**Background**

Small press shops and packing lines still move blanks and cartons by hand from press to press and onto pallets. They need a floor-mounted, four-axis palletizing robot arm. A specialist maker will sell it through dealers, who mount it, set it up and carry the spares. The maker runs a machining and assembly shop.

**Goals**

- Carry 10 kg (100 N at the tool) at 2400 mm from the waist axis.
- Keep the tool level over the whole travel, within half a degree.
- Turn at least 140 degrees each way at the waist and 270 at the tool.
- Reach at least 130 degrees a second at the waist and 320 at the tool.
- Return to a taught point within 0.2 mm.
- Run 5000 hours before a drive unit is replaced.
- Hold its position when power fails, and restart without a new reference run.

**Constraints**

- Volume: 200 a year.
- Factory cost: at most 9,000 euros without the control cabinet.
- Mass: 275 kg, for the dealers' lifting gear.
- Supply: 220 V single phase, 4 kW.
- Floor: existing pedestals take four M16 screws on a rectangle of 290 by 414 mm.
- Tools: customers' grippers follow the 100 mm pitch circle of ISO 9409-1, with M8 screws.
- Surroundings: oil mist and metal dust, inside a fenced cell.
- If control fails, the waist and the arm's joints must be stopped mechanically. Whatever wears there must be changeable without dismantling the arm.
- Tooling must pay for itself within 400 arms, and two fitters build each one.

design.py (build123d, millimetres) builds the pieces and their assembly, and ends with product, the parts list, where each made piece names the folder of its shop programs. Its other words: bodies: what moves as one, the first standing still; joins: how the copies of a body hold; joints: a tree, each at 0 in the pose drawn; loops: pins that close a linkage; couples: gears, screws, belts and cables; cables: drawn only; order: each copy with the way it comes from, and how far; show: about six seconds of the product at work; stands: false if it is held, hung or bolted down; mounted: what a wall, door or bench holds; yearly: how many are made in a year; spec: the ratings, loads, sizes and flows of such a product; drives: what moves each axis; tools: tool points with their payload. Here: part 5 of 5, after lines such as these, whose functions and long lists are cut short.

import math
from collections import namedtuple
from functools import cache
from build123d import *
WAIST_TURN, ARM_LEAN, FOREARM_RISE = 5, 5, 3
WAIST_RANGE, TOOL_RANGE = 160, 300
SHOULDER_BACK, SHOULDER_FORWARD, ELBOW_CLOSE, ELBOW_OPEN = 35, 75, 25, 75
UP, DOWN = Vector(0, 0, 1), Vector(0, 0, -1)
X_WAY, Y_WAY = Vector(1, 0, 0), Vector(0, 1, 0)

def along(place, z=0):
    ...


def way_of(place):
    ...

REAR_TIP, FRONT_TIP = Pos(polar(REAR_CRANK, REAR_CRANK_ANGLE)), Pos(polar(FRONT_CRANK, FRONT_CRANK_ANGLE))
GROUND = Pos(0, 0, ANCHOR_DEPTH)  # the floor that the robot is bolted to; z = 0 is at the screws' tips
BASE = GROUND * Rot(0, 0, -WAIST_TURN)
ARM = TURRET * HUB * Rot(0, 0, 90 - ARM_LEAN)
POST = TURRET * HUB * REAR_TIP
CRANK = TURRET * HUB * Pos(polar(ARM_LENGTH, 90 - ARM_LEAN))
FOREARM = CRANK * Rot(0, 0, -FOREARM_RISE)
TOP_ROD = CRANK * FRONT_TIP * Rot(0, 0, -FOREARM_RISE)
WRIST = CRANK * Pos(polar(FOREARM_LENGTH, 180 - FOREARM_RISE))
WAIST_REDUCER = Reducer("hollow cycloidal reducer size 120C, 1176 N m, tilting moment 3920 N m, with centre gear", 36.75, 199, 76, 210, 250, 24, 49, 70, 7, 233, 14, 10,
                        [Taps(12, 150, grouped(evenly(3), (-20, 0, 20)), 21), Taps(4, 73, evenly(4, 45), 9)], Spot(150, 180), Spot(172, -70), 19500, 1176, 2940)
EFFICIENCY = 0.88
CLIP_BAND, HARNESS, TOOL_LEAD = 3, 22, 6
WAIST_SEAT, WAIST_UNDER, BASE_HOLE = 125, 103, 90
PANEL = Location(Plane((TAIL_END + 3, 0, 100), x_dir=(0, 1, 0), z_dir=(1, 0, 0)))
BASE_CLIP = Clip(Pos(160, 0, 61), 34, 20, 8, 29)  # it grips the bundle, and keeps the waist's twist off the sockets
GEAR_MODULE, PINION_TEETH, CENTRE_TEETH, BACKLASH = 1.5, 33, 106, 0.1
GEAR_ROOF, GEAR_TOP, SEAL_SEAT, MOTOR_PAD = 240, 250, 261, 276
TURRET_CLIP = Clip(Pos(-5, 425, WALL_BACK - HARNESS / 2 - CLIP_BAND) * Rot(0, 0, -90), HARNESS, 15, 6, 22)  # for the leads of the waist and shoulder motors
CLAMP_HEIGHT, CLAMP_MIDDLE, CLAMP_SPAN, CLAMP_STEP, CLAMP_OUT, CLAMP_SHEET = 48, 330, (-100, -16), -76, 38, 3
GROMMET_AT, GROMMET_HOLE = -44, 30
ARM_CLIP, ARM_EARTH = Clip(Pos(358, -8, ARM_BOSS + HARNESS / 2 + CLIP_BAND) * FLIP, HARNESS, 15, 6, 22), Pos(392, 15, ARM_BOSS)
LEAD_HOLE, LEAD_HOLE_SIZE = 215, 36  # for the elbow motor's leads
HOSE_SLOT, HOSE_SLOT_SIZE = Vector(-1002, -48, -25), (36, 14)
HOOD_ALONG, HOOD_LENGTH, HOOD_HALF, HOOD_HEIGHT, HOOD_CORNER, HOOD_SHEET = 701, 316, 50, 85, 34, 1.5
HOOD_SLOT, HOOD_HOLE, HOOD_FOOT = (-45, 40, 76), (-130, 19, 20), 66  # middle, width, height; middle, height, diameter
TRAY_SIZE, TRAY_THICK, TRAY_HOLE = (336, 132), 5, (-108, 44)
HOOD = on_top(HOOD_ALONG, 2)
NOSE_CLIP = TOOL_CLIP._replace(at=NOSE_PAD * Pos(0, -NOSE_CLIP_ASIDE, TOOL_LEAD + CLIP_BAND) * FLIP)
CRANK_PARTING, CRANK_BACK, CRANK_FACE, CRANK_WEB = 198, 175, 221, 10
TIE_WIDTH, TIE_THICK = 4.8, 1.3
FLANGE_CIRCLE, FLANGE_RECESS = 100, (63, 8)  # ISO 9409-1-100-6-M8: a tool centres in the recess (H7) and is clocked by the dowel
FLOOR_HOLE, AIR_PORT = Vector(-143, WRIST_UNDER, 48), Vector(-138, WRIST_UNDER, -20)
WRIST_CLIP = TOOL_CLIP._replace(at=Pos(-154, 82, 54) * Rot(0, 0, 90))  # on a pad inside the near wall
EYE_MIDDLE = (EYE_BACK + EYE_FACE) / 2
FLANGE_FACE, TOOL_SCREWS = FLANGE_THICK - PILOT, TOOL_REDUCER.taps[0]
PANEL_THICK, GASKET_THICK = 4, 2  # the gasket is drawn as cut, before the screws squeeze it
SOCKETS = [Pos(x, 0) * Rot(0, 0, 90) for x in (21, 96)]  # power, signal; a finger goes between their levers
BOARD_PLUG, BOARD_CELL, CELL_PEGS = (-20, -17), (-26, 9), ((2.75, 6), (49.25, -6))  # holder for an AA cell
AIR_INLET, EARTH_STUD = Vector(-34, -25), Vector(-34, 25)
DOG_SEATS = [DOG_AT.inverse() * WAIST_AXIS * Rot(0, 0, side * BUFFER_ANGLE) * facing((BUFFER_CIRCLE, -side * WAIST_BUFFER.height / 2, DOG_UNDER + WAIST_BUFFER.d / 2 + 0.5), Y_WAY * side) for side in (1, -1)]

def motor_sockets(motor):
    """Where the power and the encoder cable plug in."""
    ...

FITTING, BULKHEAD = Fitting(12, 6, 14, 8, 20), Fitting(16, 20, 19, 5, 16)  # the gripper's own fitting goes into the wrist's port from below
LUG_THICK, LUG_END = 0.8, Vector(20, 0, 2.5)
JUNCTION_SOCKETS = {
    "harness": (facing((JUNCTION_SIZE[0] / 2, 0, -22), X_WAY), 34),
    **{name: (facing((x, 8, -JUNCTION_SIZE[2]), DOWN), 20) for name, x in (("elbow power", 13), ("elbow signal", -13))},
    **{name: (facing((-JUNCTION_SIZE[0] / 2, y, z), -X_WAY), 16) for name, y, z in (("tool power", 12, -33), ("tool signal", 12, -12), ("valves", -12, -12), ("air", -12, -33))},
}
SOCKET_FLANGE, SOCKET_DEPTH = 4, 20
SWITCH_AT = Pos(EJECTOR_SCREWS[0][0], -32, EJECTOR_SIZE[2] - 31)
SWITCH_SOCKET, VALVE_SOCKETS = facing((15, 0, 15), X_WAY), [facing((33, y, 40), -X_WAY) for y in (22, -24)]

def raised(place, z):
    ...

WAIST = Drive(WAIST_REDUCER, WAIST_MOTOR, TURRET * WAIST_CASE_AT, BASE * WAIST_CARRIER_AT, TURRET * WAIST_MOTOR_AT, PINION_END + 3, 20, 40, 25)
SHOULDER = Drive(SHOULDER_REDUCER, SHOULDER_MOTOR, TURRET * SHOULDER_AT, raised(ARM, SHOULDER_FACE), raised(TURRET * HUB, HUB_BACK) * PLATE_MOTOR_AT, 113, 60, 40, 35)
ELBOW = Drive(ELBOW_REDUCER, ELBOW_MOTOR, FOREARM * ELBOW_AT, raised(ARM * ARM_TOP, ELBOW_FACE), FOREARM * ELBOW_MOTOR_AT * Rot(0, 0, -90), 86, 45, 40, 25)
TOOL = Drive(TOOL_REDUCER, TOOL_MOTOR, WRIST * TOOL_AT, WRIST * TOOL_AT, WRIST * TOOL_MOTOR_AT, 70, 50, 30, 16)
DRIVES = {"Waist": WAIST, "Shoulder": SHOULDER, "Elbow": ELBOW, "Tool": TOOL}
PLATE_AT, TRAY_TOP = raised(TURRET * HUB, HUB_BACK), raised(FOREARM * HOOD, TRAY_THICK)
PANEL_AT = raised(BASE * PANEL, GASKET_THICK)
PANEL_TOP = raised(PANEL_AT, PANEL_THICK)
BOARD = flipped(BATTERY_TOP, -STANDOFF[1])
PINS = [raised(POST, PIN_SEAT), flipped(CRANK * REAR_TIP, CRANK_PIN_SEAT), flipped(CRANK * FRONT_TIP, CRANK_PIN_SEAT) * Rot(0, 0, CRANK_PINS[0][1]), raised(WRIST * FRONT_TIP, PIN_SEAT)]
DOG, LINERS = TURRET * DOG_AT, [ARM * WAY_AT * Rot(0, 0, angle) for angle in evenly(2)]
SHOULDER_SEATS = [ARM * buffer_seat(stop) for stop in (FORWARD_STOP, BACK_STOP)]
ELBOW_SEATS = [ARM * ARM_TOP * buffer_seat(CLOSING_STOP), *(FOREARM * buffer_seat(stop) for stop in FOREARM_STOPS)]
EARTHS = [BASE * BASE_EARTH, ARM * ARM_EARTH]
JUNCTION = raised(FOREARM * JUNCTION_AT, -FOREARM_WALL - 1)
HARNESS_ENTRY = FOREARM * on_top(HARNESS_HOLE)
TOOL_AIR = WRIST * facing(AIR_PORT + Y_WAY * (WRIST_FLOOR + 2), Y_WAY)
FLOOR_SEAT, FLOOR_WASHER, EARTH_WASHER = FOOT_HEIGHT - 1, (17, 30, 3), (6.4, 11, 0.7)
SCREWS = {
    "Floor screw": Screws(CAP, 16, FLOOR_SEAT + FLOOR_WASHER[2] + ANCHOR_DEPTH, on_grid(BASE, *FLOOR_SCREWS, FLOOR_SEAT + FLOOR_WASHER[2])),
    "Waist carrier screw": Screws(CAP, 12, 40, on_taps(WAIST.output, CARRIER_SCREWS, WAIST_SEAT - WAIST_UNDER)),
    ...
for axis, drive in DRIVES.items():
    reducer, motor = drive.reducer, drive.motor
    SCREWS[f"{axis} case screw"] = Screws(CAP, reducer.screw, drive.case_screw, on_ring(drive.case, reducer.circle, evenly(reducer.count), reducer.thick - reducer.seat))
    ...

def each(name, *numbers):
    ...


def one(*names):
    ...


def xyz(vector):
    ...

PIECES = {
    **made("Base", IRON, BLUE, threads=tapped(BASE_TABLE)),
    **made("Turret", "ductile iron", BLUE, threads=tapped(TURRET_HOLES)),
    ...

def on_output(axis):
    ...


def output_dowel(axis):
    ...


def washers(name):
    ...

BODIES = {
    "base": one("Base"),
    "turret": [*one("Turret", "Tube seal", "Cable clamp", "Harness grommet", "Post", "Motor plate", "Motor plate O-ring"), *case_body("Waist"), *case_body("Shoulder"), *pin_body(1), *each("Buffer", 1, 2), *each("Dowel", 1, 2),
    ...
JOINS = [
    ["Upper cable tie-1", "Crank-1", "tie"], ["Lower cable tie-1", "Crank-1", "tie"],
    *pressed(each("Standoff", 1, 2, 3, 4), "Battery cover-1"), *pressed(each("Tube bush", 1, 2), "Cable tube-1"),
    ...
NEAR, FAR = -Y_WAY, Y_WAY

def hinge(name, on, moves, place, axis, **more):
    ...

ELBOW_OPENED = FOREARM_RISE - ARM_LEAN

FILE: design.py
JOINTS = [
    hinge("waist", "base", "turret", raised(GROUND, WAIST_SEAT), UP, range=[-WAIST_RANGE - WAIST_TURN, WAIST_RANGE - WAIST_TURN]),
    # The controller links the limits of shoulder and elbow, so that the forearm stays short of its stop on the crank; "after" gives one pose in which each has its whole range
    hinge("shoulder", "turret", "lower arm", SHOULDER.output, NEAR, range=[ARM_LEAN - SHOULDER_BACK, ARM_LEAN + SHOULDER_FORWARD], after={"elbow": -15}),
    hinge("elbow", "lower arm", "forearm", ELBOW.output, FAR, range=[-ELBOW_CLOSE - ELBOW_OPENED, ELBOW_OPEN - ELBOW_OPENED], after={"shoulder": 60}),
    hinge("wrist pivot", "forearm", "wrist", WRIST, NEAR),
    hinge("tool", "wrist", "flange", TOOL.output, UP, range=[-TOOL_RANGE, TOOL_RANGE]),
    hinge("crank pivot", "lower arm", "crank", raised(CRANK, CRANK_PARTING), NEAR),
    hinge("rear rod pivot", "turret", "rear rod", raised(POST, EYE_MIDDLE), NEAR),
    hinge("top rod pivot", "crank", "top rod", raised(TOP_ROD, EYE_MIDDLE), NEAR),
    hinge("centre gear", "turret", "centre gear", raised(GROUND, GEAR_ROOF), UP),
    hinge("waist rotor", "turret", "waist rotor", WAIST.motor_at, UP),
    hinge("shoulder rotor", "turret", "shoulder rotor", SHOULDER.motor_at, NEAR),
    hinge("elbow rotor", "forearm", "elbow rotor", ELBOW.motor_at, FAR),
    hinge("tool rotor", "wrist", "tool rotor", TOOL.motor_at, UP),
]
COUPLES = [
    {"follows": "centre gear", "drive": "waist", "ratio": -WAIST_REDUCER.ratio, "between": one("Centre gear", "Waist reducer carrier"), "unit": True},
    {"follows": "waist rotor", "drive": "centre gear", "ratio": -CENTRE_TEETH / PINION_TEETH, "between": one("Pinion", "Centre gear")},
    *[{"follows": f"{axis.lower()} rotor", "drive": axis.lower(), "ratio": sign * DRIVES[axis].reducer.ratio, "between": one(f"{axis} input gear", f"{axis} reducer carrier"), "unit": True}
      for axis, sign in (("Shoulder", 1), ("Elbow", -1), ("Tool", 1))],
]


def rating(axis, speed, limit=math.inf):
    """The lesser of what the motor gives and the reducer bears for its full life at the axis's top speed; limit: the torque to which the servo drive is set."""
    drive = DRIVES[axis]
    gain = drive.reducer.ratio * (CENTRE_TEETH / PINION_TEETH if drive is WAIST else 1) * EFFICIENCY
    rated, peak = round(min(drive.motor.rated * gain, drive.reducer.life * (15 / (speed / 6)) ** 0.3)), round(min(drive.motor.peak * gain, drive.reducer.starts, limit))
    return {"joint": axis.lower(), "by": one(f"{axis} stator", f"{axis} rotor"), "rated": rated, "peak": peak, "speed": speed, "brake": True}


# ---------------------------------------------------------------- order of assembly
def put(pieces, way, travel=150):
    return {"put": pieces, "from": xyz(way), "travel": travel}


def screw_in(name, *numbers):
    """Steps for screws, each along its own axis."""
    ways = {}
    for copy in each(name, *numbers):
        ways.setdefault(tuple(xyz(way_of(SCREWS[name].places[int(copy.rpartition("-")[2]) - 1]))), []).append(copy)
    return [put(group, way, SCREWS[name].length + 40) for way, group in ways.items()]


def ring_on(name, way):
    return put(one(name), way, 100)


def group(name, first, *steps):
    return {"group": name, "steps": [{"put": first}, *steps]}


def reducer_group(axis, *steps):
    out = way_of(DRIVES[axis].case)
    parts = one(f"{axis} reducer case", f"{axis} reducer carrier") + each(f"{axis} main bearing", 1, 2)
    return group(f"{axis} reducer", parts, ring_on(f"{axis} case O-ring", -out), *(ring_on(name, out) for name in on_output(axis)), put(output_dowel(axis), out, 50), *steps)


def motor_group(axis):
    out = way_of(DRIVES[axis].motor_at)
    gear = [put(one(name), out) for name in (("Pinion", "Pinion washer") if axis == "Waist" else (f"{axis} input gear",))]
    return group(f"{axis} motor", one(*(f"{axis} {part}" for part in ("stator", "rotor", "brake", "encoder", "shaft seal"))), ring_on(f"{axis} motor O-ring", out), *gear, *screw_in(f"{axis} gear screw"))


def fit_reducer(axis, *steps):
    return [reducer_group(axis, *steps), put([f"@{axis} reducer"], way_of(DRIVES[axis].case), 250), *screw_in(f"{axis} case screw")]

def fit_motor(axis):
    return [motor_group(axis), put([f"@{axis} motor"], -way_of(DRIVES[axis].motor_at), 450), *screw_in(f"{axis} motor screw")]


def bearing_pair(kind, k):
    return each(f"{kind} bearing cone", k) + each(f"{kind} bearing cup", k)


def fit_pin(k):
    tip = way_of(PINS[k - 1])
    return [put(bearing_pair("Rod", 2 * k - 1), -tip), put(each("Rod seal", 2 * k - 1), -tip), put(each("Rod pin", k), -tip), put(each("Pin dowel", k), -tip, 50), put(each("Pin spacer", k), tip),
            put(each("Pin shim", k), tip), put(bearing_pair("Rod", 2 * k), tip), put(each("Rod seal", 2 * k), tip), put(each("Seal collar", k), tip), put(each("Pin nut", k), tip), *screw_in("Eye grease plug", k)]


def bond(k):
    way = way_of(EARTHS[k - 1])
    return [put(each("Bonding washer", k), way), put(each("Earth lug", k), way), {**screw_in("Bonding screw", k)[0], "travel": 150}]


def fit_buffers(name, seats, *numbers):
    return [put(each(name, k), way_of(seats[k - 1]), 60) for k in numbers]


def gear_bearing(k):
    return each("Gear bearing inner", k) + each("Gear bearing outer", k)


REAR, HOOD_UP = way_of(PANEL_AT), way_of(TRAY_TOP)
ORDER = [
    {"put": one("Base")}, put(one("Stop pin"), UP), *screw_in("Stop pin screw"), *screw_in("Waist drain plug"), *bond(1),
    group("turret", one("Turret"), put(one("Tube seal"), DOWN), put(each("Dowel", 1, 2), FAR, 300),
          group("tube", one("Cable tube"), ring_on("Tube O-ring", UP), put(one("Tube bush"), DOWN, 50)),
          *fit_reducer("Waist", put(gear_bearing(1), UP), put(one("Centre gear"), UP), put(gear_bearing(2), UP), put(one("Wave spring"), UP), put(["@tube"], DOWN, 200), *screw_in("Tube screw")),
          put(each("Tube bush", 2), UP, 400), put(one("Lead clip"), FAR, 300), *screw_in("Lead clip screw", 1), *screw_in("Gear grease plug", 1)),
    put(["@turret"], UP, 250), *screw_in("Waist carrier screw"), put(one("Cable clip"), DOWN), *screw_in("Clip screw"),
    group("dog", one("Stop dog"), *fit_buffers("Buffer", [DOG * seat for seat in DOG_SEATS], 1, 2)), {"put": ["@dog"], "path": [xyz(X_WAY * 15), xyz(UP * 45), xyz(X_WAY * 150)]}, *screw_in("Dog screw"),
    *fit_reducer("Shoulder"), group("plate", one("Motor plate"), ring_on("Motor plate O-ring", NEAR)), put(["@plate"], FAR, 300), *screw_in("Motor plate screw"), *screw_in("Gear grease plug", 2), *fit_motor("Shoulder"),
    group("lower arm", one("Lower arm"), *fit_buffers("Shoulder buffer", SHOULDER_SEATS, 1, 2), *fit_buffers("Elbow buffer", ELBOW_SEATS, 1), put(each("Dowel", 3), NEAR),
          {"put": each("Way liner", 1, 2), "path": [xyz(way_of(LINERS[0]) * 50), xyz(NEAR * 150)]}, *screw_in("Liner screw"), put(each("Lead clip", 2), NEAR), *screw_in("Lead clip screw", 2), *bond(2)),
    put(["@lower arm"], NEAR, 300), put(washers("Large arm") + washers("Small arm"), NEAR), *screw_in("Large arm screw"), *screw_in("Small arm screw"), *screw_in("Gear grease plug", 3),
    group("forearm", one("Forearm"), put(one("Lead grommet"), FAR, 50), put(one("Forearm grommet"), HOOD_UP, 50), *fit_buffers("Elbow buffer", ELBOW_SEATS, 2, 3),
          put(each("Tool clip", 1), HOOD_UP, 50), *screw_in("Tool clip screw", 1), *fit_reducer("Elbow"), *screw_in("Gear grease plug", 5), *fit_motor("Elbow"),
          {"put": one("Junction block"), "path": [xyz(-HOOD_UP * 40), xyz(NEAR * 150)]}, *screw_in("Junction screw"),
          group("tray", one("Valve tray"), put(one("Tray grommet"), HOOD_UP, 50)), put(["@tray"], HOOD_UP), *screw_in("Tray screw"),
          put(one("Ejector", "Vacuum switch"), HOOD_UP), put(one("Valve block"), HOOD_UP), *screw_in("Valve screw"),
          group("hood", one("Hood"), put(one("Hood grommet"), NEAR, 50)), put(["@hood"], HOOD_UP), *screw_in("Hood screw")),
    put(["@forearm"], FAR, 400), *screw_in("Holding screw"), put(one("Crank stub"), NEAR), *screw_in("Stub screw"), *screw_in("Gear grease plug", 4),
    group("wrist", one("Wrist housing"), {"put": each("Tool clip", 2), "path": [xyz(FAR * 30), xyz(UP * 250)]}, *screw_in("Tool clip screw", 2),
          group("adapter", one("Motor adapter"), ring_on("Adapter O-ring", UP), *screw_in("Gear grease plug", 6)), put(["@adapter"], DOWN), *screw_in("Adapter screw"),
          *fit_reducer("Tool"), *fit_motor("Tool"), put(one("Tool flange"), DOWN), *screw_in("Flange screw"), *screw_in("Gear grease plug", 7), put(one("Air fitting"), UP, 300)),
    put(["@wrist"], -X_WAY, 300), put(one("Wrist shaft"), NEAR, 250), *screw_in("Shaft set screw"), *screw_in("Drain plug"),
    *[step for k, way in ((1, NEAR), (2, FAR)) for step in (put(each("Seal spacer", k), way), put(each("Hub seal", k + 1), way), put(bearing_pair("Hub", k + 2), way), put(each("Shim", k), way), put(each("Wrist cap", k), way))],
    *screw_in("Wrist cap screw"),
    group("top rod", one("Top rod"), *fit_pin(3), *fit_pin(4)), put(["@top rod"], NEAR, 250), *screw_in("Wrist pin screw"),
    group("crank", one("Crank"), put(bearing_pair("Hub", 1), FAR), put(one("Hub seal"), FAR), *screw_in("Hub grease plug")), put(["@crank"], NEAR), *screw_in("Crank pin screw", *range(7, 13)),
    put(one("Stub spacer"), NEAR), put(one("Stub shim"), NEAR), put(bearing_pair("Hub", 2), NEAR), put(one("Lock nut"), NEAR), put(one("Elbow cap"), NEAR), *screw_in("Elbow cap screw"),
    group("rear rod", one("Rear rod"), *fit_pin(1), *fit_pin(2)), put(["@rear rod"], FAR, 500), *screw_in("Crank pin screw", *range(1, 7)),
    put(one("Post"), FAR, 400), *screw_in("Post screw"), *screw_in("Post pin screw"), *fit_motor("Waist"),
    group("clamp", one("Cable clamp"), put(one("Harness grommet"), NEAR, 50)), put(["@clamp"], NEAR, 250), *screw_in("Clamp screw"),
    group("connectors", one("Connector plate"), put(one("Power socket", "Signal socket"), REAR), *screw_in("Socket screw"),
          put(one("Air inlet"), REAR), put(one("Air inlet nut"), -REAR, 50), *screw_in("Earth screw"), put(one("Earth washer"), -REAR, 50), put(one("Earth nut"), -REAR, 50)),
    put(one("Gasket"), REAR), put(["@connectors"], REAR), *screw_in("Connector plate screw"), put(one("Bottom plate"), DOWN, 50), *screw_in("Bottom plate screw"),
    group("battery", one("Battery cover"), put(each("Standoff", 1, 2, 3, 4), REAR, 50), put(one("Battery board"), -REAR, 50), *screw_in("Board screw")), put(["@battery"], REAR), *screw_in("Battery cover screw"),
    put(one("Arm cover"), NEAR), *screw_in("Arm cover screw"), put(each("Forearm cover", 1), NEAR, 250), put(each("Forearm cover", 2), FAR), *screw_in("Forearm cover screw"),
    {"put": one("Upper cable tie", "Lower cable tie"), "in_place": "tied"},
    *[{"put": each(name, *pair), "path": [xyz(UP * 70), xyz(way * 250)]} for name in ("Floor washer", "Floor screw") for pair, way in (((1, 3), NEAR), ((2, 4), FAR))],
]


# ---------------------------------------------------------------- cables
def via(body, place, *points):
    return [(body, (place * Pos(point)).position) for point in points]


def cable(d, finish, corners, widest=6):
    """A cable through corners (body, point); each corner is rounded as widely as its neighbours let it, to a radius of widest diameters."""
    points = [point for _, point in corners]
    ways = [(b - a).normalized() for a, b in zip(points, points[1:])]
    legs = [(b - a).length for a, b in zip(points, points[1:])]
    turns = [0, *(math.tan(math.radians(a.get_angle(b)) / 2) for a, b in zip(ways, ways[1:])), 0]
    through = [(corners[0][0], points[0], ways[0])]
    for k in range(1, len(points) - 1):
        radius = min(widest * d, legs[k - 1] / (turns[k - 1] + turns[k] + 1e-9), legs[k] / (turns[k] + turns[k + 1] + 1e-9))
        for point, way in ((points[k] - ways[k - 1] * radius * turns[k], ways[k - 1]), (points[k] + ways[k] * radius * turns[k], ways[k])):
            if min((point - through[-1][1]).length, (point - points[-1]).length) > d / 4:
                through.append((corners[k][0], point, way))
    through.append((corners[-1][0], points[-1], ways[-1]))
    return {"d": d, "finish": finish, "through": [[body, xyz(point), xyz(way)] for body, point, way in through]}


def nearest(over, place):
    return min(range(len(over["through"])), key=lambda k: (Vector(over["through"][k][1]) - place.position).length)


def sleeve(d, finish, over, start, end):
    """A wrap on a stretch of a cable, between its points that lie nearest to two places."""
    return {"d": d, "finish": finish, "through": over["through"][nearest(over, start):nearest(over, end) + 1]}


def sleeve_tie(place):
    """A tie that shuts the harness's cloth sleeve"""
    body, point, way = MAIN_HARNESS["through"][nearest(MAIN_HARNESS, place)]
    return {"d": HARNESS + 4, "finish": "black plastic", "through": [[body, xyz(Vector(point) + Vector(way) * side * TIE_WIDTH / 2), way] for side in (-1, 1)]}


def to_the_clip(start, spot):
    """From the back of the connector plate, in an even S, into the base's clip; spot is the cable's place in the bundle."""
    start, there = (PANEL * Pos(0, 0, GASKET_THICK + PANEL_THICK) * start).position, BASE_CLIP.at.position + Vector(BASE_CLIP.width / 2, spot[1], spot[0])
    leg = X_WAY * (start - there).length ** 2 / (4 * (start.X - there.X))
    return via("base", BASE, start, start - leg, there + leg, there)


def behind(socket, pin):
    return SOCKETS[socket] * Pos(*pin, -SOCKET_DEPTH)


def up_the_tube(socket, pin, spot):
    """From a socket through the clip and up the cable tube."""
    return [*to_the_clip(behind(socket, pin), spot)[:-1], *via("base", BASE, (*spot, BASE_CLIP.at.position.Z + spot[0]), (*spot, WAIST_SEAT + 30))]


def through_the_turret(socket, pin, spot, place, top):
    """Up the tube and through the turret's clip, in which the lead has that place, to its corner at the height top."""
    clip = (Location(Plane.XZ) * TURRET_CLIP.at).position
    x, y = clip.X + place[0], clip.Y + place[1]
    return [*up_the_tube(socket, pin, spot), *via("turret", GROUND, (*spot, clip.Z - 75), (x, y, clip.Z - 28), (x, y, clip.Z + 10), (x, y, top))]


def into(body, drive, socket, *corners):
    """The last corners of a motor's cable, taken from its socket in the motor's frame."""
    end = motor_sockets(drive.motor)[socket]
    return via(body, drive.motor_at, *(end + Vector(corner) for corner in corners), end)


def from_junction(name, straight_on):
    return via("forearm", JUNCTION * JUNCTION_SOCKETS[name][0], (0, 0, 0), (0, 0, straight_on))


def to_lug(body, place, *corners):
    """The last corners of an earth lead, taken from its ring terminal."""
    return via(body, raised(place, EARTH_WASHER[2]), *(LUG_END + Vector(corner) for corner in corners), LUG_END)


def along_the_nose(aside):
    """The tool leads' corners from the hood's side to the clip on the forearm's nose."""
    return [*via("forearm", FOREARM * HOOD, (HOOD_HOLE[0] + aside, -85 - aside, TRAY_THICK + HOOD_HOLE[1])), *via("forearm", WRIST, (146, 81, 62 + aside)),
            *via("forearm", FOREARM * NOSE_CLIP.at, (30, aside, 0), (0, aside, 0), (-28, aside, 0))]


def tool_lead(socket, name, last_corner):
    """From the junction block to the tool motor. Only the loop between the clips of nose and wrist moves: it is 220 long, and bends no tighter than 6 diameters."""
    aside = TOOL_LEAD * (socket - 0.5)
    in_hood = [(TRAY_HOLE[0] + 4, 8, aside - 35), (TRAY_HOLE[0] + aside, 4, 2), *((HOOD_HOLE[0] + aside, y, TRAY_THICK + HOOD_HOLE[1]) for y in (-18, -HOOD_HALF - 2))]
    in_wrist = [*via("wrist", WRIST, (-92, 6, 38 + aside)), *via("wrist", WRIST * WRIST_CLIP.at, (-76, 0, aside), (3, 0, aside), (34 + aside, 0, aside)),
                *via("wrist", WRIST, (-128, 116 + aside, -14 - aside), (-120 + aside, 30 - aside, -46 - aside))]
    return cable(TOOL_LEAD, LEAD, [*from_junction(name, 60), *via("forearm", FOREARM * HOOD, *in_hood), *along_the_nose(aside), *in_wrist, *into("wrist", TOOL, socket, last_corner, (0, -25, 0))], widest=24)


POWER, SIGNAL = 0, 1
SLEEVE, WRAP, LEAD, HOSE, EARTH = "#7d8187 plastic", "#a9b4c8 plastic", "black rubber", "#2b3a44 plastic", "#9ab52a plastic"
BUNDLE = [(0, -6), (11.4, 5), (-11.2, 7.4), (0, 11), (-13.5, 0)]  # the five cables, packed to fill the base's clip; all are robot cable for a twist of 360 degrees a metre
# Supply rails, all from the cabinet (220 V single phase, 4 kW, breaker 20 A), through the two sockets in the base. The motors' plates add up to 6.3 kW; the controller keeps their draw within the supply.
#   motors     0-220 V three-phase from four servo drives; rated and peak current: waist 10 and 25 A, shoulder 19 and 26 A, elbow 8 and 24 A, tool 3 and 9 A (power socket, 15 poles: two a phase for the shoulder)
#   24 V, 4 A  the brakes, in two circuits from the brake relays (power socket, 3 poles); valves and vacuum switch, from the I/O board (signal socket)
#   5 V, 1 A   the four absolute encoders, each from its drive (signal socket)
#   3.6 V      lithium cell on the battery board: it keeps the encoders' turn counts while the power is off
#   earth      from the power socket to the stud on the connector plate, and on to the base; to the lower arm by a core of the harness; turret, forearm and wrist by the earth cores of their motors
#   air, 6 bar from the inlet through the harness to the two valves (suck, blow off), the ejector and the port in the wrist; hoses are drawn as cables
# The stop buttons of cabinet and pendant open both contactors ahead of the drives, and the brakes fall in.
# The harness (elbow, tool, valves, air) is clamped in the base, at the turret, in the lower arm, on the crank and at the forearm, and plugs into the junction block.
# As the crank turns, the bow in the lower arm gives and takes its length; it passes the lined way in a cloth sleeve.
MAIN_HARNESS = cable(HARNESS, SLEEVE, [
    *up_the_tube(POWER, (-8, 0), BUNDLE[0]), *via("turret", GROUND, (*BUNDLE[0], CLAMP_MIDDLE), (GROMMET_AT, -82, CLAMP_MIDDLE), (GROMMET_AT, -160, CLAMP_MIDDLE), (-88, -215, 300), (-165, -228, 268)),
    *via("lower arm", GROUND, (-228, -175, 296), (-242, -138, 380)), *via("lower arm", ARM, (0, 55, 138), (130, 60, 142)), *via("lower arm", ARM * ARM_CLIP.at, (-60, 0, 0), (34, 0, 0)),
    *via("lower arm", ARM, (485, -65, 155), (595, 48, 186), (755, 58, 131), (865, -34, 131)),  # a slack bow: 720 from clip to tie, where the arm at its back stop draws 680
    *via("crank", CRANK, (57, -28, 238), (195, 94, 230), (70, 138, 248), (-39, 199, 215), (-223, 209, 181)),
    *via("crank", CRANK, (-148, 224, 77)), *via("forearm", CRANK, (31, 247, 13), (-177, 256, -162)),  # a loop behind the crank lets the forearm point straight down
    *via("forearm", HARNESS_ENTRY, (0, 0, 69), (0, 0, -8), (0, 0, -80), (-104, -10, -78)), *from_junction("harness", 34)[::-1]])
# Cables, in this order: harness; waist motor with brake; waist encoder; shoulder motor with brake; shoulder encoder; elbow motor with brake; elbow encoder;
# tool motor with brake; tool encoder; valves; vacuum switch; air to the valves; two hoses to the ejector; vacuum hose to the tool; air and signal lines into the harness;
# battery lead, with slack to draw its cover out; earth leads to the stud, the base and the lower arm; the harness's spiral wrap, its two cloth sleeves, the upper one's loose fold on the crank, and their ties; the tool leads' spiral wrap.
CABLES = [
    MAIN_HARNESS,
    cable(9, LEAD, [*through_the_turret(POWER, (24, 4), BUNDLE[1], (4.9, -4.3), 490), *via("turret", GROUND, (-30, 70, 490)), *into("turret", WAIST, POWER, (-60, -50, -20), (0, -50, 0))]),
    cable(7, LEAD, [*through_the_turret(SIGNAL, (21, 0), BUNDLE[2], (-7.4, -0.9), 505), *via("turret", GROUND, (-42, 70, 505)), *into("turret", WAIST, SIGNAL, (-60, -50, -10), (0, -50, 0))]),
    cable(12, LEAD, [*through_the_turret(POWER, (12, -8), BUNDLE[3], (0, 5), 490), *via("turret", GROUND, (-42, 70, 490)), *into("turret", SHOULDER, POWER, (0, -60, 0))]),
    cable(7, LEAD, [*through_the_turret(SIGNAL, (8, 0), BUNDLE[4], (-3.5, -6.6), 512), *via("turret", GROUND, (-25, 70, 512)), *into("turret", SHOULDER, SIGNAL, (0, -75, 0))]),
    cable(9, LEAD, [*from_junction("elbow power", 32), *via("forearm", FOREARM, (-300, -22, -12), (-LEAD_HOLE, -6, -10), (-LEAD_HOLE, -6, -44), (-LEAD_HOLE, -6, -90)), *into("forearm", ELBOW, POWER, (0, -100, 0))]),
    cable(7, LEAD, [*from_junction("elbow signal", 48), *via("forearm", FOREARM, (-310, -25, -24), (-LEAD_HOLE, 7, -20), (-LEAD_HOLE, 7, -120)), *into("forearm", ELBOW, SIGNAL, (0, -110, 0))]),
    tool_lead(POWER, "tool power", (58, -18, 6)), tool_lead(SIGNAL, "tool signal", (47, -34, 36)),
    cable(6, LEAD, [*from_junction("valves", 60), *via("forearm", TRAY_TOP, (TRAY_HOLE[0] + 11, 8, -35), (TRAY_HOLE[0] + 11, 8, 48), (-55, 40, 48), (-15, 40, 44)), *via("forearm", TRAY_TOP * VALVE_SOCKETS[0], (0, 0, 23), (0, 0, 0))]),
    cable(4, LEAD, [*via("forearm", TRAY_TOP * VALVE_SOCKETS[1], (0, 0, 0), (0, 0, 21)), *via("forearm", TRAY_TOP * SWITCH_AT * SWITCH_SOCKET, (0, 0, 20), (0, 0, 0))]),
    cable(8, HOSE, [*from_junction("air", 60), *via("forearm", TRAY_TOP, (TRAY_HOLE[0] - 9, 10, -60), (TRAY_HOLE[0] - 9, 10, 24), (-70, 38, 24), (-25, 38, 24), (5, 16, 15), (29, 16, 15))]),
    *[cable(6, HOSE, via("forearm", TRAY_TOP, (29, y0, 15), (10, y0, 15), (x + 19, y1, 15), (x, y1, 15))) for y0, x, y1 in ((0, -34, 8), (-16, -28, -28))],
    cable(8, HOSE, [*via("forearm", FOREARM * HOOD, (-56, 8, 42), (TRAY_HOLE[0] - 2, -4, 42), (TRAY_HOLE[0] - 2, -10, -40)), *via("forearm", FOREARM, HOSE_SLOT + Vector(40, 28, 0), HOSE_SLOT + Vector(-30, -21, 0)),
                    *via("wrist", WRIST, (-72, -88, HOSE_SLOT.Z), (-82, 8, HOSE_SLOT.Z - 4), (AIR_PORT.X, 8, AIR_PORT.Z)), *via("wrist", TOOL_AIR, (0, 0, FITTING.body))]),
    cable(8, HOSE, to_the_clip(Pos(AIR_INLET + DOWN * BULKHEAD.thread), BUNDLE[0])),
    cable(9, LEAD, to_the_clip(behind(SIGNAL, (-8, 0)), BUNDLE[0])),
    cable(4, LEAD, [*via("base", BOARD, (*BOARD_PLUG, 8), (*BOARD_PLUG, 70)), *via("base", PANEL_TOP, (-85, 44, -50), (20, 48, -50)), *via("base", PANEL_TOP * SOCKETS[SIGNAL], (28, 0, -50), (28, 0, -SOCKET_DEPTH))]),
    cable(4, EARTH, [*via("base", PANEL_AT * Pos(EARTH_STUD), (0, 0, -12), (0, 0, -44)), *via("base", PANEL_TOP * SOCKETS[POWER], (28, -10, -48), (28, -10, -SOCKET_DEPTH))]),
    cable(4, EARTH, [*via("base", PANEL_AT * Pos(EARTH_STUD), (0, 0, -12), (0, 0, -36), (30, -70, -45)), *to_lug("base", EARTHS[0], (45, 0, 45), (22, 0, 0))]),
    cable(4, EARTH, [*via("lower arm", ARM * ARM_CLIP.at, (0, 0, 0), (78, 0, 0)), *to_lug("lower arm", EARTHS[1], (24, 0, 0))]),
    sleeve(HARNESS + 3, WRAP, MAIN_HARNESS, GROUND * Pos(GROMMET_AT, -115, CLAMP_MIDDLE), GROUND * Pos(-232, -160, 330)),
    sleeve(HARNESS + 2, SLEEVE, MAIN_HARNESS, GROUND * Pos(-232, -160, 330), ARM * Pos(130, 60, 142)),
    sleeve(HARNESS + 2, SLEEVE, MAIN_HARNESS, ARM * Pos(650, 50, 165), raised(HARNESS_ENTRY, 30)),
    sleeve(HARNESS + 6, SLEEVE, MAIN_HARNESS, CRANK * Pos(130, 35, 238), CRANK * Pos(-20, 188, 220)),
    sleeve_tie(GROUND * Pos(-238, -150, 355)), sleeve_tie(raised(HARNESS_ENTRY, 30)),
    sleeve(2 * TOOL_LEAD + 1, WRAP, cable(TOOL_LEAD, LEAD, along_the_nose(0), widest=24), WRIST * Pos(160, 78, 66), WRIST * Pos(50, 66, 30)),
]

product = {
    "name": "Four-axis palletizing robot, 2400 mm reach",
    "yearly": 200,
    "pieces": PIECES,
    "bodies": BODIES,
    "joins": JOINS,
    "joints": JOINTS,
    "loops": [{"between": ["rear rod", "crank"], "at": xyz(along(CRANK * REAR_TIP, EYE_MIDDLE)), "axis": xyz(NEAR)},
              {"between": ["top rod", "wrist"], "at": xyz(along(WRIST * FRONT_TIP, EYE_MIDDLE)), "axis": xyz(NEAR)}],
    "couples": COUPLES,
    # While the waist swings near full reach, the controller holds the shoulder to 2100 N m: the waist's main bearings then see 3650 of the 3920 N m that they bear.
    "drives": [rating("Waist", 152.5), rating("Shoulder", 148.7, 2700), rating("Elbow", 191.4), rating("Tool", 360)],
    "tools": [{"on": "Tool flange-1", "at": xyz(along(TOOL.output, FLANGE_FACE)), "payload_kg": 10}],
    "cables": CABLES,
    "order": ORDER,
    "stands": False,  # it works behind the cell's fence, which guards its links and joints
    "mounted": ["Base-1", *each("Floor screw", 1, 2, 3, 4)],
    "show": [{"move": {"shoulder": 45, "elbow": 8}, "seconds": 1.2}, {"move": {"shoulder": 10, "elbow": 10}, "seconds": 0.9}, {"move": {"waist": -110, "tool": 110}, "seconds": 1.4},
             {"move": {"shoulder": 72, "elbow": 62}, "seconds": 1.3}, {"move": {"shoulder": 0, "elbow": 0}, "seconds": 1.2}, {"move": {"waist": 0, "tool": 0}, "seconds": 1.2}],
    "spec": {"grams": 275000, "volts": 220, "watts": 4000, "loads": [{"on": "Tool flange-1", "newtons": 100}], "mates": [["Tool flange-1", f"PCD {FLANGE_CIRCLE}"]]},
}
